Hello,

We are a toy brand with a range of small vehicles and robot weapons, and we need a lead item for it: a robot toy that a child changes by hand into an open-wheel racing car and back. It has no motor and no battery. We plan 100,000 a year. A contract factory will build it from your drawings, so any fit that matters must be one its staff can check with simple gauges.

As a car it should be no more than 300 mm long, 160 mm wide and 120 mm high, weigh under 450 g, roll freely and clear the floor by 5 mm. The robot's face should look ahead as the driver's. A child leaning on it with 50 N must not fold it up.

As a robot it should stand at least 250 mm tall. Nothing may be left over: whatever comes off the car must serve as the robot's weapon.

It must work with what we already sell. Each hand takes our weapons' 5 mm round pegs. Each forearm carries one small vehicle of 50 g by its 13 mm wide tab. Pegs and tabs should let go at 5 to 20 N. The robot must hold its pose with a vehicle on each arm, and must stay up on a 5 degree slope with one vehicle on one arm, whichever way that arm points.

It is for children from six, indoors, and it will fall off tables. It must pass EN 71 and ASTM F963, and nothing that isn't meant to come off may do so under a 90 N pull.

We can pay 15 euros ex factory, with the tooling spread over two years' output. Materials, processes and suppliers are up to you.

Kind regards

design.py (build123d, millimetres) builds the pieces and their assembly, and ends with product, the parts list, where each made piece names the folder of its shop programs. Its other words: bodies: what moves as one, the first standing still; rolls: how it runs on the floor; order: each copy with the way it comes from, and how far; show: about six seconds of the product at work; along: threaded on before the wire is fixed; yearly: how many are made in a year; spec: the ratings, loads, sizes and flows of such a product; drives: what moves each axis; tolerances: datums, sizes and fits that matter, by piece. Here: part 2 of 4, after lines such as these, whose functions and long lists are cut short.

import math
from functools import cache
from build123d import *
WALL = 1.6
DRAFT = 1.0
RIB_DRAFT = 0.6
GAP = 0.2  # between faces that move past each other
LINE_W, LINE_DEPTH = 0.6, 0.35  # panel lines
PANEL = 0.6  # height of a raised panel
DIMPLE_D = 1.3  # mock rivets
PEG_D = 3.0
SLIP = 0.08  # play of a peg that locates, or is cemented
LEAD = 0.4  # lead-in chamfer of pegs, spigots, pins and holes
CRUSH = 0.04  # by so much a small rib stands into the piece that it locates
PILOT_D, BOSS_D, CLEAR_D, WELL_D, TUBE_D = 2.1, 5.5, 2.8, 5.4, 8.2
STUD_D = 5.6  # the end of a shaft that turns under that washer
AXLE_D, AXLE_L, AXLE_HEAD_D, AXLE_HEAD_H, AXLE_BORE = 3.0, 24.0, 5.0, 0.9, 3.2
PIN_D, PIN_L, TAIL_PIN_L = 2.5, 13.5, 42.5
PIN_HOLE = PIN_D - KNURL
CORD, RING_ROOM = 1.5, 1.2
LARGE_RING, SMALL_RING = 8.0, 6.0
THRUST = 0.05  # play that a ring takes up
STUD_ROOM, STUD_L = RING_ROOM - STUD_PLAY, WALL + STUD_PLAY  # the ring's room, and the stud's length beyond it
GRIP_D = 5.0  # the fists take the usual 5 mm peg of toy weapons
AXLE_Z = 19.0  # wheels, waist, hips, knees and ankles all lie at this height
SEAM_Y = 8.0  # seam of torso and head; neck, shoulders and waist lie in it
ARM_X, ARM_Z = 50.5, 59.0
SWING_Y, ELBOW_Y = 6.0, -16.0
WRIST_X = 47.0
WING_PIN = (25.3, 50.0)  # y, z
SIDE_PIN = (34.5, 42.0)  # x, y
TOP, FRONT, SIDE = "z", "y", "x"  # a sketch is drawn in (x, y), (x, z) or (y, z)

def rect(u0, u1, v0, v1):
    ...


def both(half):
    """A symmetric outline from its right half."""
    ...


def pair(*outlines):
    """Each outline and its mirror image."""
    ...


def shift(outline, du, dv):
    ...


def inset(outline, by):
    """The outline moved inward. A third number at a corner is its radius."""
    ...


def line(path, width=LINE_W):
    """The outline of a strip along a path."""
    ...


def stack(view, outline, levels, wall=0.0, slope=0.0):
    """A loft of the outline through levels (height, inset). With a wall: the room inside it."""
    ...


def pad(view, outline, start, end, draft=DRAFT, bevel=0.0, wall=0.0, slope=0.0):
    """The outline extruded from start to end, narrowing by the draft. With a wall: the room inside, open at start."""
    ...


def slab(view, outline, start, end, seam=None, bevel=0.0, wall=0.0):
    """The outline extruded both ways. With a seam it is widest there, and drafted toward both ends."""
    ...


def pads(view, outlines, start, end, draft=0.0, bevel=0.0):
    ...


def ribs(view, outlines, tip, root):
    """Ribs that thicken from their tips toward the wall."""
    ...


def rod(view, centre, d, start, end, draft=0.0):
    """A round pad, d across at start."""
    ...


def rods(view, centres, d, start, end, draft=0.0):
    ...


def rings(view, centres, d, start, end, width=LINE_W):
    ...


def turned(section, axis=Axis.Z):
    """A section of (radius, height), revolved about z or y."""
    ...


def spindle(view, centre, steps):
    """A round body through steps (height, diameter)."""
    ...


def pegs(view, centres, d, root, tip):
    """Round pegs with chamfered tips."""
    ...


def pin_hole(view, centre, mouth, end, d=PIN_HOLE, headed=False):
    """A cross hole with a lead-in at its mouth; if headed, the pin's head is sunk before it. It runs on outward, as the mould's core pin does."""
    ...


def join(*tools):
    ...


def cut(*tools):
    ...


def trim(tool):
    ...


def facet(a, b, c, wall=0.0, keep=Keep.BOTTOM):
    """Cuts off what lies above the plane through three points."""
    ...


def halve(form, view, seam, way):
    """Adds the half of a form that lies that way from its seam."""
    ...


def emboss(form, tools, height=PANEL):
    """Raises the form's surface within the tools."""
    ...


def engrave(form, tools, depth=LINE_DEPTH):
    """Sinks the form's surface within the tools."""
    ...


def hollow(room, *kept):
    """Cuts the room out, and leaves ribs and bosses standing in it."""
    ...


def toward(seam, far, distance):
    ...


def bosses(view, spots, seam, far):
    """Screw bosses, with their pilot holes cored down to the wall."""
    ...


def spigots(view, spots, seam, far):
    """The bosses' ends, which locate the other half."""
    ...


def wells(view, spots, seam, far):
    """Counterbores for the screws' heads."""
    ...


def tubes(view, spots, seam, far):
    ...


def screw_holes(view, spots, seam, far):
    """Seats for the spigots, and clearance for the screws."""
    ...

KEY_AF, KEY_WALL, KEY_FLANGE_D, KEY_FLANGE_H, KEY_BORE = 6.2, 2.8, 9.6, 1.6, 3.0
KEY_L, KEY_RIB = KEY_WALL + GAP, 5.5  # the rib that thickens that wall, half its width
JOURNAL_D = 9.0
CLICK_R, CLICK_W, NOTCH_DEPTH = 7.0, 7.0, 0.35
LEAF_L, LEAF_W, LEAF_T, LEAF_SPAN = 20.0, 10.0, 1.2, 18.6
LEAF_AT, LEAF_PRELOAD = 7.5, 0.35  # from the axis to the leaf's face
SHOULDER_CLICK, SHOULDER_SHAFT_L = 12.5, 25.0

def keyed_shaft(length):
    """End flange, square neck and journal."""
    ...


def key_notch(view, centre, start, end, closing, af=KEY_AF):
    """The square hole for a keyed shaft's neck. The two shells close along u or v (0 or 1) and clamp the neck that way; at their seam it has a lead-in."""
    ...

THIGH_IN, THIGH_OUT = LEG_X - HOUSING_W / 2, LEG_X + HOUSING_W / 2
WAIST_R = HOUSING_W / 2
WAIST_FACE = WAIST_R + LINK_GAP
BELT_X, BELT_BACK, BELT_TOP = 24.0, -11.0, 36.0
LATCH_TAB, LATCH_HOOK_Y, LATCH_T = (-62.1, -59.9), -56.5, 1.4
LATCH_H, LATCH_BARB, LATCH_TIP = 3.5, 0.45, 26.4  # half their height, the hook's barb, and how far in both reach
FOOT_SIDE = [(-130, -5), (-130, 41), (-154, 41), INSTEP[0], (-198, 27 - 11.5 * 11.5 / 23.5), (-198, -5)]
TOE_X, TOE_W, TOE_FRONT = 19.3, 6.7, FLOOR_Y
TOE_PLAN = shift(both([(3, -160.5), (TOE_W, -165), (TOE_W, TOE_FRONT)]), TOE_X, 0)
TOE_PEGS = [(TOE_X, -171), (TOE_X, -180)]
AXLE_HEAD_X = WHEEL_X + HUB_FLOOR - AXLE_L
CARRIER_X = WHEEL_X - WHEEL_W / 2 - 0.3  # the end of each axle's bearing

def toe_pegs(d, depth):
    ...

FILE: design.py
@cache
def toe_form(wall=0.0):
    with BuildPart() as form:
        join(pad(TOP, TOE_PLAN, 25, 55, wall=wall))
        if not wall:  # its front is square, so that the robot stands on all of it
            join(pad(TOP, rect(TOE_X - TOE_W, TOE_X + TOE_W, TOE_FRONT - 2, TOE_FRONT + 2), 25, 55) & pad(TOP, rect(0, 40, TOE_FRONT, -160), 25, 55, 0))
        facet((0, -184, 47.5), (40, -184, 47.5), (0, -162, 41.5), wall)
        facet((0, -184, 47.5), (40, -184, 47.5), (0, -186, 45.5), wall)
        for side in (1, -1):
            facet((TOE_X + side * 3.2, -184, 47.5), (TOE_X + side * 6.5, -185.5, 42.5), (TOE_X + side * 1.8, -162, 41.5), wall)
    return form.part


@cache
def toe_skin():
    front = [rect(-2.5, 2.5, 40.5, 41.7)] + pair(rect(2.6, 3.2, 30, 38), rect(4.2, 4.8, 30, 37)) + [rect(-1.6, 1.6, 30, 38)]
    with BuildPart() as toe:
        add(toe_form())
        engrave(toe_form, pads(TOP, [shift(line(path), TOE_X, 0) for path in ([(-3.5, -168), (3.5, -168)], [(0, -162), (0, -166.5)])], 36, 55))
        engrave(toe_form, pads(FRONT, [shift(outline, TOE_X, 0) for outline in front], -183, -190), 0.45)
    return toe.part


def make_toe():
    with BuildPart() as toe:
        add(toe_skin())
        hollow(toe_form(WALL), [rod(TOP, spot, 3.3, 25, 55, -RIB_DRAFT) for spot in TOE_PEGS])
        cut(slab(SIDE, FOOT_SIDE, 0, 40))
        join(toe_pegs(PEG_D, 3.4))
    return toe.part


# ---------------------------------------------------------------- torso

TORSO_X, TORSO_TOP, TORSO_BACK = 30.8, 76.0, 21.0
FORK_X, FORK_Z, FORK_FRONT = 26.0, 8.0, -5.5  # the lower end, which straddles the pelvis
TORSO_FRONT = both([(FORK_X, FORK_Z, 3), (FORK_X, 38), (TORSO_X, 47), (TORSO_X, 73.5), (28.3, TORSO_TOP)])
CHEST_PLAN = both([(40, 30), (40, -12.3), (10, -22.5)])
CHEST_SIDE = [(30, 0), (30, 90), (-40, 90), (-40, BELT_TOP + 0.7), (FORK_FRONT, BELT_TOP + 0.2), (FORK_FRONT, 14), (4, 0)]
BELLY = both([(40, 0), (40, 53), (30, 50.5), (22, 48), (11, 53.2)])  # set back below the breast plate
THROAT = both([(9.6, 71, 4.7), (9.6, 80.5, 4.7)])
THROAT_BACK, THROAT_FRONT = -5.5, -19.5
LAMP = [(10, 58.3), (15.5, 58.8), (21, 55.3), (29.9, 57), (29.9, 51), (22, 48.6), (11, 53.8)]
SHOULDER_FACE = TORSO_X + 0.5
SHOULDER_LEAF_X = SHOULDER_FACE - SHOULDER_CLICK
THRUST_X, THRUST_T, THRUST_H = SHOULDER_LEAF_X + CLICK_W / 2 + 0.25, 1.4, 8.0  # face, thickness and half height of the shoulders' thrust ribs
THRUST_WEB, THRUST_FILLET = 1.0, 0.6
CHEST_SCREWS, CHEST_SEAM = [(0, 67), (19, 42), (-19, 42)], -7.5  # on long tubes of the back shell
FORK_SCREWS = [(20.5, 13.5), (-20.5, 13.5)]
BLOCK_SCREWS, BLOCK_PEGS = [(0, 57)], [(11, 71), (-11, 71)]
TAIL_SCREWS = [(20, 27), (-20, 27)]
COLLAR_PEGS = [(21, -1.5), (-21, -1.5)]
COLLAR_PINS = [(13.5, 72.9), (-13.5, 72.9)]  # x, z: pins of the back shell lock the collar's two tabs
COLLAR_TAB_W, COLLAR_TAB_T, COLLAR_TAB_FOOT = 6.0, 2.2, 69.4
AHEAD, BEHIND = -30.0, 55.0  # beyond the shells of the torso


def chest_face(back, wall):
    """All that lies behind the chest's front, set back by so much."""
    return stack(TOP, shift(CHEST_PLAN, 0, back), [(0, 0), (72, 0), (78, 9)], wall)


@cache
def chest_form(wall=0.0):
    with BuildPart() as form:
        join(pad(FRONT, TORSO_FRONT, SEAM_Y, AHEAD, RIB_DRAFT, wall=wall))
        trim(chest_face(0, wall))
        trim(slab(SIDE, CHEST_SIDE, -40, 40, wall=wall))
        cut(pad(FRONT, inset(BELLY, -wall), -10, AHEAD, -DRAFT) - chest_face(3, wall))
        join(pad(FRONT, THROAT, SEAM_Y, THROAT_FRONT, RIB_DRAFT, bevel=1.0, wall=wall))
    return form.part


@cache
def chest_skin():
    teeth = pair([(10.5, 71.5), (15.6, 71.5), (15.3, 77), (12.3, 77)], [(18.4, 71.5), (23.1, 71.5), (22.8, 77), (18.7, 77)], [(25.9, 71.5), (29.9, 71.5), (29.9, 73.6), (27.5, 75.8), (26.2, 75.8)])
    bars = pair(line([(16.5, 58), (20, 49)], 1), line([(21, 56.5), (24, 49)], 1), line([(10, 56.3), (15, 55.3), (22, 51.9), (30, 54.2)], 1))
    bib = pad(FRONT, both([(7, 68.3), (10.6, 71.4)]), -15, AHEAD, 0).cut(*pads(FRONT, pair(rect(1.2, 2.2, 69.2, 72), rect(4, 5, 69.2, 72)), -15, AHEAD))
    with BuildPart() as chest:
        add(chest_form())
        emboss(chest_form, pads(FRONT, pair(LAMP), -12, AHEAD) + [pad(FRONT, rect(-10.5, 10.5, 57.8, 59.2), -12, AHEAD, 0)], 1.2)
        join([tooth & stack(TOP, CHEST_PLAN, [(70, 0), (73.2, 0), (75.3, 2.2)]) for tooth in pads(FRONT, teeth, -6, AHEAD)])
        engrave(chest_form, [lens.cut(*pads(FRONT, bars, 0, AHEAD)) for lens in pads(FRONT, pair(inset(LAMP, 0.9)), -12, AHEAD)], 0.4)
        engrave(chest_form, pads(FRONT, [rect(x - 1.9, x + 1.9, 54.4, 57.5) for x in (-7.2, -2.4, 2.4, 7.2)], -15, AHEAD) + [bib], 0.6)
        engrave(chest_form, pads(FRONT, pair(line([(13.5, 68.5), (15.3, 70.6)]), line([(27.6, 68.8), (29.3, 70.6)])), -12, AHEAD))
        cut(pad(FRONT, inset(THROAT, 2), THROAT_FRONT + 0.6, AHEAD, -DRAFT), pad(FRONT, rect(-0.9, 0.9, 79.85, 82), THROAT_FRONT + 3, AHEAD, -DRAFT))
    return chest.part


def pelvis_notch(by, far):
    return pad(FRONT, inset(rect(-WAIST_FACE - 0.2, WAIST_FACE + 0.2, 0, AXLE_Z + WAIST_R + 0.4), -by), SEAM_Y, far, RIB_DRAFT if not by else -RIB_DRAFT)


def torso_inside(room, far, notch_end, *kept):
    """What chest and back shell have alike: the walls beside the pelvis, and the bearings of waist and shoulders."""
    inner_bearing = SHOULDER_LEAF_X - LEAF_L / 2 - 0.3
    bearings = pair(rect(inner_bearing - WALL, inner_bearing, ARM_Z - 7, ARM_Z + 7))
    key_rib = rect(WAIST_FACE, WAIST_FACE + KEY_WALL, AXLE_Z - KEY_RIB, AXLE_Z + KEY_RIB)
    hollow(room, pelvis_notch(WALL - 0.2, far), ribs(FRONT, bearings + [key_rib], SEAM_Y, far), *kept)
    cut(pelvis_notch(0, notch_end), key_notch(SIDE, (SEAM_Y, AXLE_Z), WAIST_R, WAIST_FACE + KEY_L, 0), rod(SIDE, (SEAM_Y, AXLE_Z), JOURNAL_D + GAP, -WAIST_R, -WAIST_FACE - 3),
        rod(SIDE, (SEAM_Y, ARM_Z), JOURNAL_D + GAP, -SHOULDER_FACE, SHOULDER_FACE))


def thrust_ribs(far):
    """They keep the shoulder wheels from pulling out."""
    return ribs(FRONT, pair(rect(THRUST_X, THRUST_X + THRUST_T, ARM_Z - THRUST_H, ARM_Z + THRUST_H)), SEAM_Y, far)


def thrust_boxes():
    """In the chest, two webs tie each thrust rib to the side wall: this box takes a pull on the arm."""
    wall, low, high, r = TORSO_X - WALL, ARM_Z - THRUST_H, ARM_Z + THRUST_H, THRUST_FILLET
    half = [(THRUST_X, low), (wall + 0.05, low, r), (wall + 0.05, low - 2 * r), (TORSO_X, low - 2 * r)]
    box = half + [(x, 2 * ARM_Z - z, *radius) for x, z, *radius in half[::-1]]
    core = [(x, z, r) for x, z in rect(THRUST_X + THRUST_T, wall - 0.05, low + THRUST_WEB, high - THRUST_WEB)]
    return [outer - inner for outer, inner in zip(ribs(FRONT, pair(box), SEAM_Y, AHEAD), pads(FRONT, pair(core), SEAM_Y, AHEAD, RIB_DRAFT))]


def make_chest():
    with BuildPart() as chest:
        add(chest_skin())
        torso_inside(chest_form(WALL), AHEAD, AHEAD, bosses(FRONT, CHEST_SCREWS, CHEST_SEAM, AHEAD), bosses(FRONT, FORK_SCREWS, SEAM_Y, AHEAD), thrust_boxes(),
                     ribs(FRONT, pair(rect(22.5, 27, 12.7, 14.3)), SEAM_Y, AHEAD), ribs(FRONT, [rect(-8.5, 8.5, 71.4, 75)], THROAT_FRONT + 2, AHEAD))
        cut(pad(FRONT, rect(-10.5, 10.5, 72.5, 85), SEAM_Y, THROAT_BACK, RIB_DRAFT))  # room for the collar and the neck post
        join(spigots(FRONT, CHEST_SCREWS, CHEST_SEAM, AHEAD), spigots(FRONT, FORK_SCREWS, SEAM_Y, AHEAD))
        cut(pads(FRONT, pair(rect(9, COLLAR_PINS[0][0] + COLLAR_TAB_W / 2 + GAP, 73.5, 85)), SEAM_Y, SEAM_Y - COLLAR_TAB_T - GAP))
        cut(rods(TOP, COLLAR_PEGS, PEG_D + SLIP, TORSO_TOP - 3, TORSO_TOP + 1))
    return chest.part


@cache
def back_form(wall=0.0):
    return pad(FRONT, TORSO_FRONT, SEAM_Y, TORSO_BACK, RIB_DRAFT, wall=wall)


def chest_wells():
    return wells(FRONT, CHEST_SCREWS, CHEST_SEAM, BEHIND)


@cache
def back_shell_skin():
    with BuildPart() as back:
        add(back_form())
        cut(chest_wells(), wells(FRONT, FORK_SCREWS, SEAM_Y, BEHIND))
        cut(rods(FRONT, BLOCK_SCREWS + TAIL_SCREWS, PILOT_D, TORSO_BACK, TORSO_BACK - 8, RIB_DRAFT), rods(FRONT, BLOCK_PEGS, PEG_D + SLIP, TORSO_BACK, TORSO_BACK - 3))
    return back.part


def make_back_shell():
    leaf_back = SEAM_Y + LEAF_AT + LEAF_T + 0.05
    ledges = pair(*(rect(SHOULDER_LEAF_X + side * LEAF_SPAN / 2, SHOULDER_LEAF_X + side * (LEAF_SPAN / 2 + 1.5), ARM_Z - 6, ARM_Z + 6) for side in (1, -1)))
    jaws = pair(*(rect(SHOULDER_LEAF_X + end * (LEAF_SPAN / 2 - 1.5), SHOULDER_LEAF_X + end * (LEAF_SPAN / 2 + 1.5), ARM_Z + side * (LEAF_W / 2 - 2 * CRUSH), ARM_Z + side * (LEAF_W / 2 + WALL))
                  for end in (1, -1) for side in (1, -1)))  # four of them clamp each leaf, so that it stays while the shell is turned over
    leaf_room = pad(FRONT, rect(-40, 40, ARM_Z - LEAF_W / 2 - 0.3, ARM_Z + LEAF_W / 2 + 0.3), SEAM_Y, BEHIND, RIB_DRAFT)
    with BuildPart() as back:
        add(back_shell_skin())
        torso_inside(back_form(WALL), BEHIND, TORSO_BACK - WALL, tubes(FRONT, FORK_SCREWS, SEAM_Y, BEHIND), [rib - leaf_room for rib in thrust_ribs(BEHIND)],
                     ribs(FRONT, ledges, leaf_back, BEHIND), pads(FRONT, jaws, TORSO_BACK - 0.5, SEAM_Y + LEAF_AT - 1.2, RIB_DRAFT, LEAD),
                     rods(FRONT, BLOCK_SCREWS + TAIL_SCREWS, BOSS_D, TORSO_BACK - 8, BEHIND, -RIB_DRAFT),
                     ribs(FRONT, pair(rect(20, 27, 7, 14)) + [rect(x - 1.6, x + 1.6, z - 1.6, TORSO_TOP) for x, z in COLLAR_PINS], SEAM_Y, BEHIND))
        join([tube - well for tube, well in zip(tubes(FRONT, CHEST_SCREWS, CHEST_SEAM, TORSO_BACK - 1), chest_wells())])
        cut(screw_holes(FRONT, CHEST_SCREWS, CHEST_SEAM, BEHIND), screw_holes(FRONT, FORK_SCREWS, SEAM_Y, BEHIND), pad(FRONT, rect(-7, 7, 72.5, 85), SEAM_Y, SEAM_Y + 7, RIB_DRAFT))
        cut(pad(FRONT, rect(-12.5, 12.5, 35, 50), TORSO_BACK - 3, TORSO_BACK + 1))  # lightening window under the tail panel
        join(pegs(FRONT, COLLAR_PINS, PEG_D, SEAM_Y, SEAM_Y - COLLAR_TAB_T - 0.4))
    return back.part


COLLAR_X, COLLAR_TOP, COLLAR_WELL = 31.3, 82.5, 79.8
COLLAR_PLAN = both([(COLLAR_X, TORSO_BACK), (COLLAR_X, -9), (10.2, -10.5), (10.2, THROAT_BACK + 0.4)])
COLLAR_SECTION = both([(40, 60), (40, COLLAR_TOP), (16.2, COLLAR_TOP), (14.6, COLLAR_WELL)])
RIDGE_X = (16.2, 18.4)
RIDGE_SIDE = [(-3, 80), (-3, 82.6), (5, 86.3), (16, 88), (22, 88), (22, 80)]
COLLAR_FINGERS, FINGER_FOOT = ((17, -17), (24.5, -14.5)), 74.2  # x, and how far forward
HEAD_Z = 80.6
NECK_L = HEAD_Z - TORSO_TOP - WALL  # from the head to the floor of the collar's socket


@cache
def collar_form(wall=0.0):
    with BuildPart() as form:
        join(pad(TOP, COLLAR_PLAN, TORSO_TOP, COLLAR_TOP + 0.1, bevel=1.0, wall=wall))
        trim(slab(FRONT, COLLAR_SECTION, -20, 30, wall=wall))
    return form.part


@cache
def collar_skin():
    with BuildPart() as collar:
        add(collar_form())
        join([ridge & slab(SIDE, RIDGE_SIDE, -30, 30) for ridge in pads(TOP, pair(rect(*RIDGE_X, -3, TORSO_BACK - 0.3)), 80, 95, DRAFT)])
        for x, y in COLLAR_FINGERS:  # they reach down into the notches of the chest
            profile = [(y - 1, FINGER_FOOT), (y - 1, 78.3), (y + 6.5, 83.7), (-5, 83.7), (-3, 82), (-3, TORSO_TOP), (y + 2.2, TORSO_TOP)]
            join([slab(TOP, plan, 70, 95, seam=TORSO_TOP) & slab(SIDE, profile, -30, 30) for plan in pair(rect(x - 1, x + 1, y, -3.5))])
        join(pads(TOP, pair([(19.8, 4.5), (26, 5.5), (27.8, 8), (27.8, 13), (26, 15), (19.8, 15)]), COLLAR_TOP - 0.5, COLLAR_TOP + 1.6, DRAFT, 1.2))
        engrave(collar_form, pads(TOP, pair(line([(19, 1.5), (30, 1.5)]), line([(21, -7), (21, -2)]), line([(30, -4.8), (28.3, -2.8), (28.3, 0.6)])), 81, 90) + rods(TOP, both([(28.3, 4.3), (25.5, 18)]), DIMPLE_D, 81, 90))
        cut(pads(TOP, pair(*(rect(x - 0.3, x + 0.3, -11, -9.3) for x in (20, 21.6))), TORSO_TOP + 1.2, 90, -RIB_DRAFT))  # notches between the fingers
        join(rod(TOP, (0, SEAM_Y), JOURNAL_D + 2 * WALL, COLLAR_WELL - 1, HEAD_Z - GAP))
        cut(rod(TOP, (0, SEAM_Y), JOURNAL_D + GAP, HEAD_Z - NECK_L, HEAD_Z))
    return collar.part


def make_collar():
    tabs = ribs(TOP, [rect(x - COLLAR_TAB_W / 2, x + COLLAR_TAB_W / 2, SEAM_Y - COLLAR_TAB_T + 0.1, SEAM_Y - GAP) for x, _ in COLLAR_PINS], COLLAR_TAB_FOOT, 90)
    with BuildPart() as collar:
        add(collar_skin())
        hollow(collar_form(WALL), tabs, rods(TOP, COLLAR_PEGS, 3.4, TORSO_TOP, 90, -RIB_DRAFT), rod(TOP, (0, SEAM_Y), JOURNAL_D + 2 * WALL, TORSO_TOP, 90, -RIB_DRAFT))
        join(pegs(TOP, COLLAR_PEGS, PEG_D, TORSO_TOP, TORSO_TOP - 2.8), [tab & pad(TOP, COLLAR_PLAN, 60, TORSO_TOP, 0) for tab in tabs])
        cut(rod(TOP, (0, SEAM_Y), STUD_D + GAP, 70, HEAD_Z), rods(FRONT, COLLAR_PINS, PEG_D + SLIP, SEAM_Y - 3, SEAM_Y))
    return collar.part


def make_neck_post():
    with BuildPart() as post:
        add(keyed_shaft(NECK_L - STUD_ROOM))
        join(pegs(TOP, [(0, 0)], STUD_D, NECK_L - STUD_ROOM, NECK_L + STUD_L))  # the stud also centres the friction ring
        cut(rod(TOP, (0, 0), PILOT_D, NECK_L + STUD_L, -KEY_L - KEY_FLANGE_H, RIB_DRAFT))
    return post.part


BLOCK_FOOT = 52.0
BLOCK_FRONT = both([(30.4, BLOCK_FOOT), (30.4, 77), (26.5, 81.2), (13.5, 81.2), (12, 83)])
BLOCK_BACK = 31.0
HEADREST = both([(7.5, 78), (7.5, 93.5), (4, 98)])
STUB = rect(18.3, 22.7, 63, 78)
STUB_SIDE = [(25, 58), (25, 82), (39.6, 82), (39.6, 76.5), (35.2, 58)]


@cache
def block_form(wall=0.0):
    with BuildPart() as form:
        join(pad(FRONT, BLOCK_FRONT, TORSO_BACK, BLOCK_BACK, bevel=1.5, wall=wall))
        join(pad(FRONT, both([(13, 64), (13, 79.5), (10.5, 82.3)]), TORSO_BACK, BLOCK_BACK + 1.2, bevel=1.0, wall=wall))
        join(pad(FRONT, HEADREST, TORSO_BACK, 28, bevel=1.8, wall=wall))
    return form.part


@cache
def back_block_skin():
    with BuildPart() as block:
        add(block_form())
        join(pads(FRONT, pair(rect(*RIDGE_X, 80, 88)), TORSO_BACK, 27.5, DRAFT, 0.6))
        join([stub & slab(SIDE, STUB_SIDE, -30, 30) for stub in pads(FRONT, pair(STUB), BLOCK_BACK - 1, 42, DRAFT)])
        cut(pads(FRONT, pair([(17.5, 77.55), (22.3, 77.55), (22.3, 66.5), (24, 66.5), (24, 79), (17.5, 79)]), 36, 42, -DRAFT))  # stepped tips of the stubs
        engrave(block_form, pads(FRONT, [both([(3.2, 90), (3.2, 92.5), (1.8, 94.5)]), rect(-3.2, 3.2, 84, 88.3)], 26, BEHIND), 0.6)
        engrave(block_form, pads(FRONT, [line([(-10, 78), (-7, 75), (7, 75), (10, 78)])] + pair(line([(25.5, 56), (25.5, 74), (28, 76)])), 29, BEHIND)
                + pads(FRONT, pair(line([(8.8, 79.5), (8.8, 82)])), BLOCK_BACK, BEHIND) + rods(FRONT, both([(26, 77.6)]), DIMPLE_D, 29, BEHIND))
        cut(rods(FRONT, BLOCK_SCREWS, WELL_D, TORSO_BACK + WALL, BEHIND, -RIB_DRAFT))
    return block.part


def make_back_block():
    with BuildPart() as block:
        add(back_block_skin())
        hollow(block_form(WALL), tubes(FRONT, BLOCK_SCREWS, TORSO_BACK, BEHIND), rods(FRONT, BLOCK_PEGS, 3.6, TORSO_BACK, BEHIND, -RIB_DRAFT))
        cut([core & slab(SIDE, inset(STUB_SIDE, WALL), -30, 30) for core in pads(FRONT, pair(inset(STUB, 1.3)), BLOCK_BACK - 2, 40, RIB_DRAFT)], rods(FRONT, BLOCK_SCREWS, CLEAR_D, TORSO_BACK, TORSO_BACK + 3))
        join(pegs(FRONT, BLOCK_PEGS, PEG_D, TORSO_BACK, TORSO_BACK - 2.5))
    return block.part


# ---------------------------------------------------------------- tail panel and side members

BARREL_R = 6.5
BARRELS = ((8.0, 17.5), (41.5, 51.0))  # of the side member; the tail's knuckle lies between them
KNUCKLE = (BARRELS[0][1] + GAP, BARRELS[1][0] - GAP)
SIDE_IN, SIDE_OUT = 31.8, 38.3
SIDE_OPEN = 120
SIDE_WEB, SIDE_POCKET, SIDE_STOP = 7.3, 10.4, 1.8  # from the pin: the member's end, the end of its pocket, and that pocket's floor, which the knuckle's tooth stops
TAIL_PIN_Z = BARRELS[1][1] - 0.4  # where the pin's head bears
TAIL_X = SIDE_PIN[0] - BARREL_R - 0.3

TAIL_FRONT = both([(TAIL_X, KNUCKLE[0]), (TAIL_X, 52), (30, 54), (30, 65), (27.5, 68), (24, 68), (23.4, 62.3), (17.6, 62.3), (17, 68)])
TAIL_SIDE = [(10, 0), (44, 0), (44, 51), (37, 72), (10, 72)]
MEDALLION = (0, 44.0)  # x, z
KNUCKLE_PLAN = [(24, TORSO_BACK), (42.5, TORSO_BACK), (42.1, 48.6), (41.1, 50.2), (37.4, 50.4), (33, 49), (24, 43)]
KNUCKLE_BANDS = [[(30, 24.5), (40.5, 24.5)], [(30, 37.5), (40.5, 37.5)], [(32, 30), (36.5, 30), (39.5, 33)]]
SIDE_FRONT = -62.3
SIDE_STRINGERS = [(-42, 16.6, 17.6), (-20, 25, 26), (-20, 33, 34), (18, 15.2, 17.6), (18, 39.4, 43)]  # y where each rib begins, and its z
SIDE_SIDE = [(SIDE_FRONT, 9), (SIDE_FRONT, 26), (-38, 31), (-8, 41.5), (28, 41.5), (32.5, BARRELS[1][1]), (BEHIND, BARRELS[1][1]), (BEHIND, BARRELS[1][0]), (SIDE_PIN[1] - SIDE_WEB, BARRELS[1][0]),
             (SIDE_PIN[1] - SIDE_WEB, BARRELS[0][1]), (BEHIND, BARRELS[0][1]), (BEHIND, BARRELS[0][0]), (-30, BARRELS[0][0])]


@cache
def tail_form(wall=0.0):
    with BuildPart() as form:
        join(pad(FRONT, TAIL_FRONT, TORSO_BACK, BEHIND, RIB_DRAFT, wall=wall))
        trim(stack(SIDE, TAIL_SIDE, [(-32, 3), (-14, 0), (14, 0), (32, 3)], wall))
    return form.part


def knuckles(wall=0.0):
    heights = pad(FRONT, rect(-45, 45, *KNUCKLE), TORSO_BACK, BEHIND, RIB_DRAFT, wall=wall)
    return [heights & pad(TOP, plan, 0, 60, 0) for plan in pair(KNUCKLE_PLAN)]


@cache
def tail_skin():
    x, z = MEDALLION
    octagon = lambda r: [(x + r * math.cos(a), z + r * math.sin(a)) for a in (math.radians(22.5 + 45 * k) for k in range(8))]
    with BuildPart() as tail:
        add(tail_form())
        join(knuckles())
        emboss(tail_form, pads(FRONT, [both([(9, 31), (16, 40), (16, 49), (11.5, 56)])] + pair([(19, 42), (26, 38), (26, 50), (19, 59)], rect(11, 26, 32, 34.5)) + [rect(-14, 14, 64.5, 67)], 33, BEHIND, DRAFT), 0.9)
        emboss(tail_form, pads(FRONT, pair(line([(4, 54), (4.5, 65)], 2), line([(10, 54), (13.5, 65)], 2)), 33, BEHIND, RIB_DRAFT), 1.8)
        join(pad(FRONT, octagon(9), 44, 46.4, bevel=0.8))
        cut(rings(FRONT, [MEDALLION], 10, 45.6, BEHIND, 1.2), [pad(FRONT, line([(0, 4.5), (0, 9)], 0.9), 45.6, BEHIND, 0).rotate(Axis.Y, 45 + 90 * k).translate((x, 0, z)) for k in range(4)])
        engrave(tail_form, pads(FRONT, [rect(u - 2, u + 2, 21, 27) for u in (-12, -6, 0, 6, 12)], 40, BEHIND), 0.5)
        cut([band - pad(TOP, shift(plan, 0, -LINE_DEPTH), 0, 60, 0) for path in KNUCKLE_BANDS for band, plan in zip(pads(FRONT, pair(line(path)), 44, BEHIND), pair(KNUCKLE_PLAN))])
        cut(rods(FRONT, TAIL_SCREWS, WELL_D, TORSO_BACK + WALL, BEHIND, -RIB_DRAFT))
    return tail.part


def side_pins():
    return [(side * SIDE_PIN[0], SIDE_PIN[1]) for side in (1, -1)]


def knuckle_notches(way):
    """The side members' ends swing through them, up to the flat of a tooth. Each runs that way from the knuckles' middle."""
    (x, y), angle = SIDE_PIN, math.radians(SIDE_OPEN)
    flat = [(x + r * math.sin(angle) + SIDE_STOP * math.cos(angle), y - r * math.cos(angle) + SIDE_STOP * math.sin(angle)) for r in (SIDE_WEB - 0.3, SIDE_POCKET + 3)]
    middle = sum(KNUCKLE) / 2
    return pads(TOP, pair([(40.8, y - 4), (40.7, y + 3), *flat, (flat[1][0], y - 4)]), middle, middle + way * 60, -RIB_DRAFT)


def knuckle_holes(way):
    """The upper eye only guides the pin; the lower one is its brake."""
    return [pin_hole(TOP, spot, KNUCKLE[way > 0] - way * 0.25, sum(KNUCKLE) / 2, PIN_D + SLIP if way > 0 else PIN_HOLE) for spot in side_pins()]


def make_tail_panel():
    y = SIDE_PIN[1]
    swing = [(SIDE_IN - GAP - 0.3, 10), (SIDE_IN - GAP, y - 6.2), (37.5, y - 6.2), (41.3, y - 2), (45, y - 2), (45, 10)]  # the side member's room
    floor = pad(TOP, both([(40, 10), (40, 45), (37, 47.6), (33.5, 47.2), (20, 38)]), 0, 60, 0)
    inner, outer = ([core & floor for core in pads(FRONT, pair(rect(x0, x1, KNUCKLE[0] + eye, KNUCKLE[1] - eye)), TORSO_BACK - 1, BEHIND, RIB_DRAFT)]
                    for x0, x1, eye in ((22, 29.9, WALL + 0.3), (SIDE_IN + GAP, 38.9, 3.8)))  # the knuckles are cored
    with BuildPart() as tail:
        add(tail_skin())
        hollow(tail_form(WALL).fuse(*inner), tubes(FRONT, TAIL_SCREWS, TORSO_BACK, BEHIND))
        cut(pads(TOP, pair(swing), 0, 60), pad(FRONT, rect(-40, 40, 51.6, 80), TORSO_BACK, BLOCK_BACK + 1.5, RIB_DRAFT))  # it steps back over the back block
        cut(outer, rod(FRONT, MEDALLION, 13, 40, 44, DRAFT), rods(FRONT, TAIL_SCREWS, CLEAR_D, TORSO_BACK, TORSO_BACK + 3))
        cut(*(tool(way) for tool in (knuckle_holes, knuckle_notches) for way in (1, -1)))
    return tail.part


@cache
def side_form(wall=0.0):
    x, y = SIDE_PIN
    with BuildPart() as form:
        join(pad(TOP, rect(SIDE_IN - 3 * bool(wall), SIDE_OUT - wall, -70, y - SIDE_WEB if wall else y), 0, 60, 0))
        if not wall:
            join(spindle(TOP, SIDE_PIN, [(0, 2 * BARREL_R), (BARRELS[1][1] - 0.9, 2 * BARREL_R), (BARRELS[1][1] + 0.1, 2 * BARREL_R - 2)]))
        trim(pad(SIDE, inset(SIDE_SIDE, wall - 0.1), x - 6, 45) if wall else slab(SIDE, SIDE_SIDE, 20, 45, seam=x))
        facet((SIDE_OUT, -62, 23.5), (SIDE_OUT, -8, 38.5), (SIDE_OUT - 2.5, -8, 41.5), wall)
        cut(pad(SIDE, inset(rect(y - SIDE_POCKET, y - 5, BARRELS[0][1] + 0.05, BARRELS[1][0] - 0.05), -wall), x + SIDE_STOP - wall, 45, -DRAFT))
    return form.part


@cache
def side_member_skin():
    lines = [[(-60, 15), (-40, 15), (-34, 21), (-22, 21)], [(-48, 9.5), (-43, 14.5)], [(20, 10), (20, 18), (33, 18)], [(-56, 10), (-56, 14.5)]]
    with BuildPart() as side:
        add(side_form())
        cut(pads(SIDE, [line(path) for path in lines] + [[(20, 26), (24, 23), (30, 23), (30, 36), (20, 36)], [(-34, 25), (-20, 29), (-20, 31.5), (-34, 27)]], SIDE_OUT - LINE_DEPTH, 45))
        cut(rod(SIDE, (29.5, 14.5), DIMPLE_D, SIDE_OUT - LINE_DEPTH, 45))
        join(rod(SIDE, (0, AXLE_Z), 8, SIDE_OUT - 1, CARRIER_X))
        cut([pad(SIDE, rect(SIDE_PIN[1] - 8, SIDE_PIN[1] - 3, z0 + 3, z1 - 3), SIDE_OUT - 0.6, 45, -DRAFT) for z0, z1 in BARRELS])
    return side.part


def latch_groove(way):
    """The groove behind the hook's barb, from its middle up or down; the thigh's wall lies in it."""
    floor, crest, back = LATCH_HOOK_Y, LATCH_HOOK_Y + LATCH_BARB + 0.3, THIGH_OUT - WALL - 0.1
    return pad(TOP, [(back, floor), (THIGH_OUT + GAP, floor), (THIGH_OUT + GAP + 0.6, crest), (back - 0.75, crest)], AXLE_Z, AXLE_Z + way * 50, -0.5)


def latch():
    """Tab and hook, with lead-ins. The hook's barb has a back of 45 degrees: it lets go at about 12 N."""
    root, crest, heights = SIDE_OUT - 1, LATCH_HOOK_Y + LATCH_BARB, (AXLE_Z - LATCH_H, AXLE_Z + LATCH_H)
    swing = (SIDE_PIN[0] - THIGH_OUT + WALL) / (SIDE_PIN[1] - LATCH_TAB[0])  # the tab's front slopes as it swings into the window
    relief = [(THIGH_OUT + run, LATCH_TAB[0] - run * swing - ahead) for run, ahead in ((-4, 0), (1, 0), (1, 1), (-4, 1))]
    tab = pad(SIDE, inset(rect(*LATCH_TAB, *heights), -0.08), root, LATCH_TIP, RIB_DRAFT, 0.7) - pad(TOP, relief, 0, 40, 0)
    shoulder = pad(SIDE, rect(LATCH_TAB[0] - 0.1, LATCH_TAB[1] + 0.1, heights[0] - 2, heights[1] + 1), root, THIGH_OUT + 0.05, RIB_DRAFT)
    arm = pad(SIDE, inset(rect(crest - LATCH_T + 0.1, crest, *heights), -0.08), root, LATCH_TIP - 1, 0.5)
    point_of_hook = pad(TOP, [(root, crest + 1), (LATCH_TIP + 3, crest + 1), (LATCH_TIP, crest - 0.8), (LATCH_TIP, crest - 3), (root, crest - 3)], 0, 40, 0)
    return [tab, shoulder, (arm & point_of_hook).cut(latch_groove(1), latch_groove(-1))]


def barrel_hole(way):
    return pin_hole(TOP, SIDE_PIN, TAIL_PIN_Z if way > 0 else BARRELS[0][0] + 0.1, sum(KNUCKLE) / 2, headed=way > 0)


@cache
def make_side_member_left():
    y = SIDE_PIN[1]
    with BuildPart() as side:
        add(side_member_skin())
        hollow(side_form(WALL), ribs(SIDE, [rect(u - 0.5, u + 0.5, 0, 60) for u in (-42, -20, 18)], SIDE_IN + 1, 45),
               ribs(SIDE, [rect(u, y, low, high) for u, low, high in SIDE_STRINGERS], SIDE_IN + 0.1, 45))
        join(rod(SIDE, (0, AXLE_Z), AXLE_BORE + 2 * WALL, AXLE_HEAD_X + GAP, SIDE_OUT - 1, -RIB_DRAFT))
        cut(rod(SIDE, (0, AXLE_Z), AXLE_BORE + 0.2, AXLE_HEAD_X, CARRIER_X, RIB_DRAFT))
        for y0, y1, floor in ((y - 8.5, y, SIDE_OUT - 2.2), (y - 1.8, y + 3.8, SIDE_OUT)):  # cored barrels
            cut(pads(SIDE, [rect(y0, y1, z0 + 2.7, z1 - 2.7) for z0, z1 in BARRELS], 27, floor, DRAFT))
        cut(barrel_hole(1), barrel_hole(-1))
        join(latch())
    return side.part


# ---------------------------------------------------------------- head

HEAD_X, HEAD_TOP, FACE_Y, NAPE_Y = 10.5, 97.6, -3.6, 17.0
HEAD_FRONT = both([(HEAD_X, HEAD_Z, 2.5), (HEAD_X, HEAD_TOP)])
HEAD_PLAN = both([(5, FACE_Y), (13, 4.4), (13, 12), (7.5, NAPE_Y)])
HEAD_SCREWS = [(0, 90.3)]
HELMET_Y = 6.7  # centre of visor and jaw
CROWN_AXIS_Z, CROWN_PEGS = 97.2, [(0, 3.5), (0, 12.3)]
CROWN = [(0, -5.4), (4.6, -4.2), (7.9, -0.5), (9.7, 5), (10.4, 10.5), (9.9, 15), (7, 19), (0, 21)]  # radius, y
VISOR_R, VISOR_TOP, VISOR_END = 14.8, 97.5, 4.7
VISOR_EDGE = [(-9, 85.4), (-2, 86.9), (VISOR_END + 0.3, 91)]  # y, z of its lower edge
VISOR_TAB, TAB_TOP, BARB = (2.6, VISOR_END - 0.1), 94.4, 0.6
FIN_X, FIN_T, JAW_END = 15.0, 2.3, 3.4
FIN_LEVELS = [(78, 2.0), (86, 0), (95, 0), (106, 2.2)]  # jaw and tip lean in
FIN_SIDE = [(-9, HEAD_Z + 0.2), (-9, 85.1), (-2, 86.6), (5.2, 90.8), (5.2, 94.5), (14.5, 103.6, 4), (21.5, 103, 1.5), (19.5, 98.5), (15.2, 93), (13.5, 86), (6, HEAD_Z + 0.2)]
FIN_PEGS = [(4.3, 85.3), (11.2, 89.5)]  # y, z


@cache
def head_form(way, wall=0.0):
    return pad(FRONT, HEAD_FRONT, SEAM_Y, SEAM_Y + way * 15, RIB_DRAFT, wall=wall) & slab(TOP, HEAD_PLAN, 70, 110, wall=wall)


@cache
def head_front_skin():
    with BuildPart() as head:
        add(head_form(-1))
        join(pad(FRONT, both([(1.6, HEAD_Z + 0.8), (2.6, 83), (2.6, 85.3)]), FACE_Y + 0.5, FACE_Y - 1.8, bevel=0.7))  # mouth piece
        cut(pads(FRONT, pair([(0.8, 90), (4.8, 90.8), (5.3, 93), (0.8, 91.8)]), FACE_Y + 0.5, AHEAD))  # eyes
    return head.part


@cache
def head_back_skin():
    with BuildPart() as head:
        add(head_form(1))
        cut(wells(FRONT, HEAD_SCREWS, SEAM_Y, BEHIND))
    return head.part


def head_key_rib(far):
    return ribs(FRONT, [rect(-KEY_RIB, KEY_RIB, HEAD_Z, HEAD_Z + KEY_WALL)], SEAM_Y, far)


def head_holes(way):
    cut(key_notch(TOP, (0, SEAM_Y), HEAD_Z - 1, HEAD_Z + KEY_L + 0.2, 1), rod(TOP, CROWN_PEGS[way > 0], PEG_D + SLIP, HEAD_TOP - 2, HEAD_TOP + 1))
    cut([rod(SIDE, FIN_PEGS[way > 0], PEG_D + SLIP, side * (HEAD_X - 2.6), side * (HEAD_X + 1)) for side in (1, -1)])


def make_head_front():
    with BuildPart() as head:
        add(head_front_skin())
        hollow(head_form(-1, WALL), bosses(FRONT, HEAD_SCREWS, SEAM_Y, AHEAD), head_key_rib(AHEAD))
        join(spigots(FRONT, HEAD_SCREWS, SEAM_Y, AHEAD))
        cut(pads(FRONT, pair(rect(HEAD_X - 2.5, HEAD_X + 1, 89.2, TAB_TOP + 0.2)), SEAM_Y, VISOR_TAB[0] - 0.1, RIB_DRAFT))  # windows for the visor's tabs
        head_holes(-1)
    return head.part


def make_head_back():
    with BuildPart() as head:
        add(head_back_skin())
        hollow(head_form(1, WALL), tubes(FRONT, HEAD_SCREWS, SEAM_Y, BEHIND), head_key_rib(BEHIND))
        cut(screw_holes(FRONT, HEAD_SCREWS, SEAM_Y, BEHIND))
        head_holes(1)
    return head.part


def crown_section(wall):
    return [(max(r, 0), y) for r, y in inset([(-r, y) for r, y in CROWN[-2:0:-1]] + CROWN, wall)[len(CROWN) - 2:]]


@cache
def crown_form(wall=0.0):
    section = crown_section(wall)
    with BuildPart() as form:
        with BuildSketch(Plane.XY.offset(CROWN_AXIS_Z)):
            with BuildLine():
                Spline(*section, tangents=((1, 0), (-1, 0)))
                Line((0, section[-1][1]), (0, section[0][1]))
            make_face()
        revolve(axis=Axis((0, 0, CROWN_AXIS_Z), (0, 1, 0)), revolution_arc=-180)
    return form.part


@cache
def crown_skin():
    with BuildPart() as crown:
        add(crown_form())
        engrave(crown_form, pads(TOP, pair(line([(0.8, -2.3), (2.2, 0.8), (2.2, 2.5)], 0.5), line([(6, 10), (6, 14)], 0.5)), 97, 115), 0.25)
    return crown.part


def make_helmet_crown():
    _, *cones, _ = crown_section(WALL - 0.1)
    room = [(0, cones[0][1]), *cones, (0, cones[-1][1])]
    with BuildPart() as crown:
        add(crown_skin())
        hollow(turned(room, Axis.Y).translate((0, 0, CROWN_AXIS_Z)), rods(TOP, CROWN_PEGS, 3.3, 90, 115, -RIB_DRAFT))
        trim(pad(TOP, rect(-20, 20, -20, 15.6), HEAD_TOP, 115, -DRAFT))  # it is open at the back
        join(pegs(TOP, CROWN_PEGS, PEG_D, HEAD_TOP, HEAD_TOP - 1.9))
    return crown.part


@cache
def visor_skin():
    with BuildPart() as visor:
        join(turned([(0, VISOR_TOP), (VISOR_R - 0.1, VISOR_TOP), (VISOR_R - 0.2, 93.3), (VISOR_R - 0.5, 93), (VISOR_R - 1.1, 85), (0, 85)]).translate((0, HELMET_Y, 0)))
        join(pad(TOP, shift(rect(-1.4, 1.4, -0.2, 1), 0, HELMET_Y - VISOR_R), VISOR_TOP, 94.5))  # tab on the brow
        trim(slab(SIDE, VISOR_EDGE + [(VISOR_END + 0.5, 102), (-9, 102)], -20, 20))
    return visor.part


def make_visor():
    tabs = pads(TOP, pair(rect(HEAD_X - BARB, 16, *VISOR_TAB)), TAB_TOP, 80, -RIB_DRAFT)
    with BuildPart() as visor:
        add(visor_skin())
        hollow(turned([(0, VISOR_TOP), (VISOR_R - 0.1 - WALL, VISOR_TOP), (VISOR_R - 0.2 - WALL, 93), (VISOR_R - 1.1 - WALL, 85), (0, 85)]).translate((0, HELMET_Y, 0)), tabs)
    return visor.part


@cache
def fin_form(wall=0.0):
    plan = both([(FIN_X, HELMET_Y - FIN_X, FIN_X - 0.5), (FIN_X, 30)])
    return stack(TOP, plan, [(z, by + wall) for z, by in FIN_LEVELS])


@cache
def fin_skin():
    with BuildPart() as fin:
        add(fin_form())
        trim(pad(SIDE, FIN_SIDE, JAW_END, 16, RIB_DRAFT))
        engrave(fin_form, pads(SIDE, [line([(y, z), (y + 4.5, z - 0.3)]) for y, z in ((9, 95.5), (11.2, 98), (13.5, 100.5))] + [line([(1, 84), (8, 88.5), (12.5, 91)])], 11, 16)
                + rods(SIDE, [(3, 82.8), (11.3, 87.3)], DIMPLE_D, 11, 16))
    return fin.part


@cache
def make_fin_left():
    with BuildPart() as fin:
        add(fin_skin())
        hollow(fin_form(FIN_T), rods(SIDE, FIN_PEGS, PEG_D + 1, HEAD_X, 16))
        join(pegs(SIDE, FIN_PEGS, PEG_D, HEAD_X, HEAD_X - 2.2))
    return fin.part


# ---------------------------------------------------------------- shoulders and wing halves

ARM_R = 7.0  # half the width of the upper arm
SHOULDER_IN, SHOULDER_OUT, SHOULDER_FRONT, SHOULDER_BACK, SHOULDER_H = 38.7, 61.0, -2.2, 20.5, 12.5
SHOULDER_PLAN = [(SHOULDER_IN, SHOULDER_FRONT), (56.5, SHOULDER_FRONT), (SHOULDER_OUT, 2.5), (SHOULDER_OUT, SHOULDER_BACK), (SHOULDER_IN, SHOULDER_BACK)]
SHOULDER_NECK = rect(SHOULDER_FACE, SHOULDER_IN + 4, SEAM_Y - 8, SEAM_Y + 8)
SHOULDER_SCREWS = [(ARM_X, SWING_Y), (39.6, SEAM_Y + 1)]  # the first is the post of the arm's swing
SWING_ROOM = RING_ROOM - 0.1  # the swing carries the most, so its ring is squeezed harder
LUG_X, LUG_R = (47.0, 56.2), 3.5  # the wing half's hinge
LUG_ROOM = 0.5  # to each of the wing half's cheeks; their drafts take up about half of it
WING_X, WING_TOP, WING_RIM = 32.0, 82.5, 78.3
WING_PLAN = [(WING_X, -8.6), (40, -6.8), (44, -4), (66, 0.8), (66, 23.8), (46, 25.3), (WING_X, 21.8)]
FASCIA_PLAN = [(WING_X + 0.5, -5), (42.5, -4.2), (45, -2.7), (59.5, 0.3), (59.5, 2.6), (44.3, -0.4), (41.7, -2.2), (WING_X + 0.5, -3.1)]
PAD_BACK = WING_PIN[0] + LUG_R + GAP + WALL + 0.4
PAD_X, WING_PIN_X = 58.9, 58.3  # the second is where the pin's head bears
PAD_PLAN = [(WING_X - GAP, 12), (PAD_X, 12), (PAD_X, PAD_BACK - 2.5), (PAD_X - 2, PAD_BACK), (35.5, PAD_BACK), (WING_X - GAP, PAD_BACK - 3.5)]
PAD_FOOT, PAD_FRONT = 45.5, SHOULDER_BACK + 0.9
PLATE_PLAN = [(60.6, -14), (64, -14), (68.2, 6), (68.2, 30.6), (64.4, 30.6), (64.4, 6.5)]
PLATE_TOP = [(-16, 40), (-16, 71.5), (-9.5, 77.5, 3), (-2, 80), (7, 86.5, 3), (25, 86.5, 2), (28, 90, 1.5), (33, 90), (33, 40)]
PLATE_STRAKE = [(-11.5, 72), (-3, 75), (4, 74.8), (22, 75.4), (26.5, 76.4), (26.5, 77.2), (22, 77.9), (4, 76.6), (-3, 76.3), (-11.5, 73)]
PLATE_FOOT = [(-16, 40), (-16, 70.3), (-10, 70.3), (0, 73.5), (22, 71.2), (33, 71.2), (33, 40)]


@cache
def shoulder_form(wall=0.0):
    with BuildPart() as form:
        join(slab(TOP, SHOULDER_PLAN, ARM_Z - SHOULDER_H, ARM_Z + SHOULDER_H, seam=ARM_Z, bevel=1.6, wall=wall))
        join(slab(TOP, SHOULDER_NECK, ARM_Z - 9.5, ARM_Z + 9.5, seam=ARM_Z, bevel=1.2, wall=wall))
    return form.part


def shoulder_lug():
    y, z = WING_PIN
    return pad(TOP, rect(LUG_X[0] - 0.1, LUG_X[1] + 0.1, 10, 40), ARM_Z, 40) & slab(SIDE, [(17, ARM_Z + 3), (y + LUG_R + 0.15, ARM_Z + 3), (y + LUG_R - 0.05, z - LUG_R, LUG_R), (17, z - LUG_R)], 40, 60)


def arm_window(far):
    """The upper arm stops against its two edges."""
    return pad(TOP, rect(ARM_X - ARM_R - 0.3, 70, -10, SWING_Y + ARM_R + 0.3), ARM_Z, toward(ARM_Z, far, ARM_R + GAP))


@cache
def shoulder_top_skin():
    with BuildPart() as top:
        halve(shoulder_form(), TOP, ARM_Z, 1)
        cut(pads(TOP, [rect(x - 0.4, x + 0.4, SHOULDER_FRONT - 1, SHOULDER_FRONT + 0.55) for x in (48, 55)], ARM_Z + ARM_R + 1.8, 80, -RIB_DRAFT))  # notches over the arm
    return top.part


@cache
def shoulder_bottom_skin():
    with BuildPart() as bottom:
        halve(shoulder_form(), TOP, ARM_Z, -1)
        join(shoulder_lug())
        cut(wells(TOP, SHOULDER_SCREWS, ARM_Z, 40))
    return bottom.part


def shoulder_inside(far, *screw_ribs):
    hollow(shoulder_form(WALL), *screw_ribs, ribs(TOP, [rect(SHOULDER_FACE, SHOULDER_FACE + KEY_WALL, SHOULDER_FRONT, SHOULDER_BACK)], ARM_Z, far))
    cut(arm_window(far) - rod(TOP, SHOULDER_SCREWS[0], 2 * ARM_R - 2, 40, 80), key_notch(SIDE, (SEAM_Y, ARM_Z), SHOULDER_FACE - 1, SHOULDER_FACE + KEY_L, 1))


@cache
def make_shoulder_top_left():
    with BuildPart() as top:
        add(shoulder_top_skin())
        seat = ARM_Z + ARM_R + SWING_ROOM  # of the rib that squeezes the friction ring
        thrust = rod(TOP, SHOULDER_SCREWS[0], LARGE_RING + 2 * CORD, seat, 80, -RIB_DRAFT) - rod(TOP, SHOULDER_SCREWS[0], LARGE_RING + GAP, seat, 80, RIB_DRAFT)
        shoulder_inside(80, bosses(TOP, SHOULDER_SCREWS, ARM_Z, 80), thrust)
        join(spigots(TOP, SHOULDER_SCREWS, ARM_Z, 80))
    return top.part


def lug_hole():
    return pin_hole(SIDE, WING_PIN, LUG_X[1] - 0.1, LUG_X[0] - 1)


@cache
def make_shoulder_bottom_left():
    y, z = WING_PIN
    with BuildPart() as bottom:
        add(shoulder_bottom_skin())
        shoulder_inside(40, tubes(TOP, SHOULDER_SCREWS, ARM_Z, 40))
        cut(screw_holes(TOP, SHOULDER_SCREWS, ARM_Z, 40), pad(TOP, rect(LUG_X[0] + 2, LUG_X[1] - 2, SHOULDER_BACK, y + LUG_R - WALL), ARM_Z, z - LUG_R + 2))
        cut(lug_hole())
        cut(rod(SIDE, (SEAM_Y, ARM_Z), KEY_FLANGE_D + GAP, SHOULDER_FACE + KEY_L, SHOULDER_FACE + KEY_L + KEY_FLANGE_H + 0.15))  # room for the shaft's flange
    return bottom.part


@cache
def wing_form(wall=0.0):
    with BuildPart() as form:
        join(pad(TOP, inset(WING_PLAN, -0.3), PAD_FOOT, WING_TOP, RIB_DRAFT, bevel=(1.2, 0.9), wall=wall))
        join(pad(TOP, inset(PAD_PLAN, -0.1), PAD_FOOT, 78.5, RIB_DRAFT, bevel=(3.5, 2.5), wall=wall))
    return form.part


def end_plate():
    return pad(TOP, PLATE_PLAN, PAD_FOOT, 95, RIB_DRAFT)


@cache
def wing_skin():
    band = [(33.3, -3), (39.5, -1), (43, 3.5), (48, 6), (63.5, 11.5)]
    with BuildPart() as wing:
        add(wing_form())
        join(end_plate() & slab(SIDE, PLATE_TOP, 55, 75), end_plate().translate((PANEL, 0, 0)) & pad(SIDE, PLATE_STRAKE, 55, 75, 0))
        cut(pads(SIDE, [line([(6.5, 81.5), (8.5, 81.5)]), line([(10.5, 82.5), (23, 82.5), (25.5, 84.5)]), line([(18, 73), (22, 74), (29.5, 74)])], 67.5, 75))
        engrave(wing_form, pads(TOP, [line(band), line([(55, 1.5), (57, 5.5), (60, 6.5)]), line([(52.5, 1), (54.5, 5)]), rect(34.3, 38, 0.5, 3.5)], 81, 90)
                + rods(TOP, [(35.5, 7), (35.5, 19), (45, 21.5), (45, 8.5)], DIMPLE_D, 81, 90))
        engrave(wing_form, pads(FRONT, [[(55.5, 48), (55.5, 66), (52, 71), (45, 71), (45, 68), (50, 68), (52.5, 64), (52.5, 48)], line([(38, 60), (38, 68), (42, 72)]), line([(42, 56), (47, 62)])], PAD_BACK - 2, 35)
                + rods(FRONT, [(48.5, 65)], 1.8, PAD_BACK - 2, 35), 0.45)
    return wing.part


def wing_hole():
    return pin_hole(SIDE, WING_PIN, WING_PIN_X, 40, headed=True)


@cache
def make_wing_half_left():
    y, z = WING_PIN
    cheeks = [rect(LUG_X[0] - LUG_ROOM - 1.7, LUG_X[0] - LUG_ROOM, 15, 35), rect(LUG_X[1] + LUG_ROOM, PAD_X - 0.2, 15, 35)]
    flutes = [shift(rect(45.6, 46.4, -2.95, -1.8), 1.5 * k, 0.31 * k) for k in range(6)]  # on the fascia
    ahead = slab(SIDE, [(0, 40), (0, 90), (PAD_FRONT - 0.4, 90), (PAD_FRONT, z - 1), (y - 1, PAD_FOOT - 0.5), (y - 1, 40)], 20, 70)  # the shoulder block's room
    plate = end_plate().fuse(end_plate().translate((2 * PANEL, 0, 0))) - pad(TOP, [(60, -0.6), (64, 0.2), (65.1, 6.5), (65.1, 24.2), (60, 24.5)], 60, WING_TOP, RIB_DRAFT)
    back = pad(TOP, inset(PAD_PLAN, -0.1), PAD_FOOT, 80, RIB_DRAFT).cut(ahead, pad(TOP, rect(PAD_X - 0.6, 62, 15, 25.1), PAD_FOOT, 80, RIB_DRAFT))
    with BuildPart() as wing:
        add(wing_skin())
        hollow(wing_form(WALL), pads(TOP, cheeks, PAD_FOOT, 90, -0.5), plate)
        cut(pad(TOP, rect(20, 80, -20, 40), 40, WING_RIM, 0).cut(plate, back), slab(SIDE, PLATE_FOOT, 59.8, 75), slab(FRONT, [(25, 40), (25, 66), (43.5, PAD_FOOT), (43.5, 40)], 10, 40))
        join(pads(TOP, [FASCIA_PLAN, *flutes], WING_TOP - 1, ARM_Z + SHOULDER_H + GAP, RIB_DRAFT))
        cut(wing_hole())
    return wing.part


# ---------------------------------------------------------------- arms

# The upper arm stands about its swing post, the elbow about its pin, and the guard about the forearm's axis.
UPPER_L = SWING_Y - ELBOW_Y
UPPER_PLAN = [(ARM_R + 0.1, ARM_R + 0.1, ARM_R + 0.1), (-ARM_R - 0.1, ARM_R + 0.1, ARM_R + 0.1), (-ARM_R - 0.1, -UPPER_L - 12), (ARM_R + 0.1, -UPPER_L - 12)]
UPPER_SIDE = [(12, -12), (12, ARM_R), (-UPPER_L - ARM_R + 0.12, ARM_R, ARM_R - 0.1), (-UPPER_L - ARM_R - 0.2, -12)]
ELBOW_T, ELBOW_R, ELBOW_SEAT = 7.0, 5.0, 6.5  # its tongue, and where the pin's head bears
SWIVEL_D, SWIVEL_T, STUB_D, STUB_FLANGE_D = 17.0, 1.9, LARGE_RING, LARGE_RING + 2 * CORD
ELBOW_FACE = -ARM_R - 0.1
FOREARM_BACK = ELBOW_Y + ELBOW_FACE - SWIVEL_T - THRUST
FOREARM_FRONT, FOREARM_OUT, FOREARM_H = -50.0, 63.0, 10.0
FOREARM_PLAN = [(41.5, FOREARM_BACK), (FOREARM_OUT, FOREARM_BACK), (FOREARM_OUT, -47), (58.5, -47), (58.5, FOREARM_FRONT), (41, FOREARM_FRONT), (38.5, -47), (38.5, -28.5)]
FOREARM_SECTION = [(35, ARM_Z - 3), (42, ARM_Z - FOREARM_H), (70, ARM_Z - FOREARM_H), (70, ARM_Z + FOREARM_H), (42, ARM_Z + FOREARM_H), (35, ARM_Z + 3)]
FOREARM_SCREWS, FOREARM_PEGS = [(WRIST_X, -37.5)], [(55.3, -37.5)]  # the peg clocks the halves
HOOK_Y, HOOK_Z, HOOK_W, HOOK_T, HOOK_BARB = -37.5, 4.0, 6.0, 1.0, 0.5  # the guard's two snap hooks
HOOK_BACK = FOREARM_OUT - ARM_X - WALL - 0.1
GUARD_IN, GUARD_X, GUARD_H = -0.3, 16.3, 14.2
GUARD_PLAN = [(GUARD_IN - 3, -53.8), (GUARD_X + 9, -46.6), (GUARD_X + 9, -29), (11.5, -25.2), (GUARD_IN - 3, -25.2)]
GUARD_NOTCH = [(-5, -56), (2.6, -56), (2.6, -48.5), (1.4, -47.5), (1.4, -44.5), (2.6, -43.5), (2.6, -37.5), (GUARD_IN, -34.5), (GUARD_IN, -29.5), (2.6, -25), (-5, -25)]
GUARD_BLOCK, GUARD_RAILS, RAIL_X = 19.0, (6.6, 10.3), 21.8
RAIL_TAB = 13.0  # the tab of the toy line's small vehicles, which the rails grip
FIST_PLAN = [(39, -50.8), (52.5, -50.8), (52.5, -63), (50.3, -68.5), (45.5, -72.3), (36.3, -70), (32.6, -64.4), (33.2, -59.5), (36, -56.5)]
KNUCKLE_PLATE = [(45, -73), (47, -72.6), (51.2, -69), (53.2, -63.5), (53.2, -61.5), (48, -62), (45.3, -66.5)]
HAND_PLATE = [(50, -52.8), (56, -52.8), (56.6, -60.5), (55.2, -63), (50, -63)]
FIST_H, GRIP, GRIP_MOUTH = 8.2, (42.2, -62.5), 1.0
# The grip's tube is slit into three jaws, each with a rib: a peg goes in and comes out with about 10 N
GRIP_FLOOR = ARM_Z + FIST_H - GRIP_MOUTH
GRIP_JAWS, GRIP_SLIT = (0, 120, 240), 1.5
GRIP_TUBE_D, JAW_PLAY = GRIP_D + 2 * WALL, 1.1  # a jaw that is prised so far at its end meets a rib of the wall
JAW_ROOT, GRIP_WAIST = GRIP_FLOOR - 1.0, GRIP_FLOOR - 3.2  # where the slits end, and where the ribs begin


@cache
def upper_form(wall=0.0):
    with BuildPart() as form:
        join(pad(TOP, UPPER_PLAN, -ARM_R, ARM_R + 0.1, bevel=1.2, wall=wall))
        trim(slab(SIDE, UPPER_SIDE, -10, 10, wall=wall))
    return form.part


@cache
def upper_arm_skin():
    with BuildPart() as arm:
        add(upper_form())
        engrave(upper_form, rings(TOP, [(3.2, -12), (-3.2, -12)], 3.2, 4, 10) + pads(TOP, [line([(-4.8, -16), (-2.8, -15), (2.8, -15), (4.8, -16)])] + pair(line([(4.3, -17.5), (4.3, -23)])), 4, 10))
        cut(pads(TOP, pair(*(rect(ARM_R - 0.4, ARM_R + 1, y - 0.35, y + 0.35) for y in (-10, -13, -16))), 0, 10, -RIB_DRAFT))  # grooves in its flanks
        cut(pad(TOP, rect(-ELBOW_T / 2 - 0.1, ELBOW_T / 2 + 0.1, -40, ELBOW_R + 0.4 - UPPER_L), -ARM_R, 10, -RIB_DRAFT))  # fork
        join(rod(TOP, (0, 0), LARGE_RING - GAP, ARM_R - 0.5, ARM_R + 0.6))  # it centres the friction ring
        cut(rod(TOP, (0, 0), BOSS_D + GAP, 0, 10, -RIB_DRAFT))  # the eye
    return arm.part


def fork_hole(way):
    return pin_hole(SIDE, (-UPPER_L, 0), way * ELBOW_SEAT, 0, headed=True)


def make_upper_arm():
    fork = rect(-ARM_R, ARM_R, -40, ELBOW_R + 2.1 - UPPER_L)
    with BuildPart() as arm:
        add(upper_arm_skin())
        hollow(upper_form(WALL), pad(TOP, fork, -ARM_R, 10, -RIB_DRAFT), rod(TOP, (0, 0), TUBE_D, THRUST, 10, -RIB_DRAFT))
        cut(fork_hole(1), fork_hole(-1))
    return arm.part


def swivel(face):
    """Disc, neck and flange of a swivel about y; the disc begins at face, and the stub runs on toward -y."""
    neck = face - SWIVEL_T
    flange = neck - THRUST - WALL - RING_ROOM
    dish = 0.3  # draft on the faces
    return turned([(0, face), (SWIVEL_D / 2, face - dish), (SWIVEL_D / 2, neck + dish / 2), (STUB_D / 2, neck), (STUB_D / 2, flange), (STUB_FLANGE_D / 2, flange - dish / 5),
                   (STUB_FLANGE_D / 2, flange - WALL + dish), (0, flange - WALL)], Axis.Y)


def make_elbow():
    with BuildPart() as elbow:
        join(swivel(ELBOW_FACE))
        join(slab(SIDE, [(ELBOW_FACE - 1, ELBOW_R + 0.1), (ELBOW_FACE - 1, -ELBOW_R - 0.1), (ELBOW_R, -ELBOW_R + 0.1, ELBOW_R - 0.2), (ELBOW_R, ELBOW_R - 0.1, ELBOW_R - 0.2)], -ELBOW_T / 2, ELBOW_T / 2, seam=0))
        cut([pin_hole(SIDE, (0, 0), way * ELBOW_T / 2, 0) for way in (1, -1)])
        cut(rod(FRONT, (0, 0), STUB_D - 2 * WALL - 0.4, -3, -35, -DRAFT))  # the core runs on into the tongue, which is thus a box in section
    return elbow.part


@cache
def forearm_form(wall=0.0):
    with BuildPart() as form:
        join(slab(TOP, FOREARM_PLAN, 40, 80, seam=ARM_Z, wall=wall))
        trim(slab(FRONT, FOREARM_SECTION, FOREARM_FRONT - 0.1, FOREARM_BACK + 0.1, bevel=(2.5, 1.3), wall=wall))
    return form.part


@cache
def forearm_top_skin():
    panel = [(44, -29), (49.5, -29), (52, -32), (52, -39), (49, -42.5), (46, -42.5), (43.5, -39), (43.5, -31)]
    with BuildPart() as top:
        halve(forearm_form(), TOP, ARM_Z, 1)
        engrave(forearm_form, [pad(TOP, panel, 66, 80, 0) - pad(TOP, inset(panel, LINE_W), 66, 80, 0)] + rings(TOP, [(47.7, -34), (50, -45.3)], 3, 66, 80)
                + pads(TOP, [line([(39.6, y), (42.8, y)]) for y in (-41.5, -43, -44.5)] + [line([(x, -25.6), (x, -27.8)]) for x in (47, 48.5, 50)], 64, 80))
    return top.part


@cache
def forearm_bottom_skin():
    with BuildPart() as bottom:
        halve(forearm_form(), TOP, ARM_Z, -1)
        cut(wells(TOP, FOREARM_SCREWS, ARM_Z, 40))
    return bottom.part
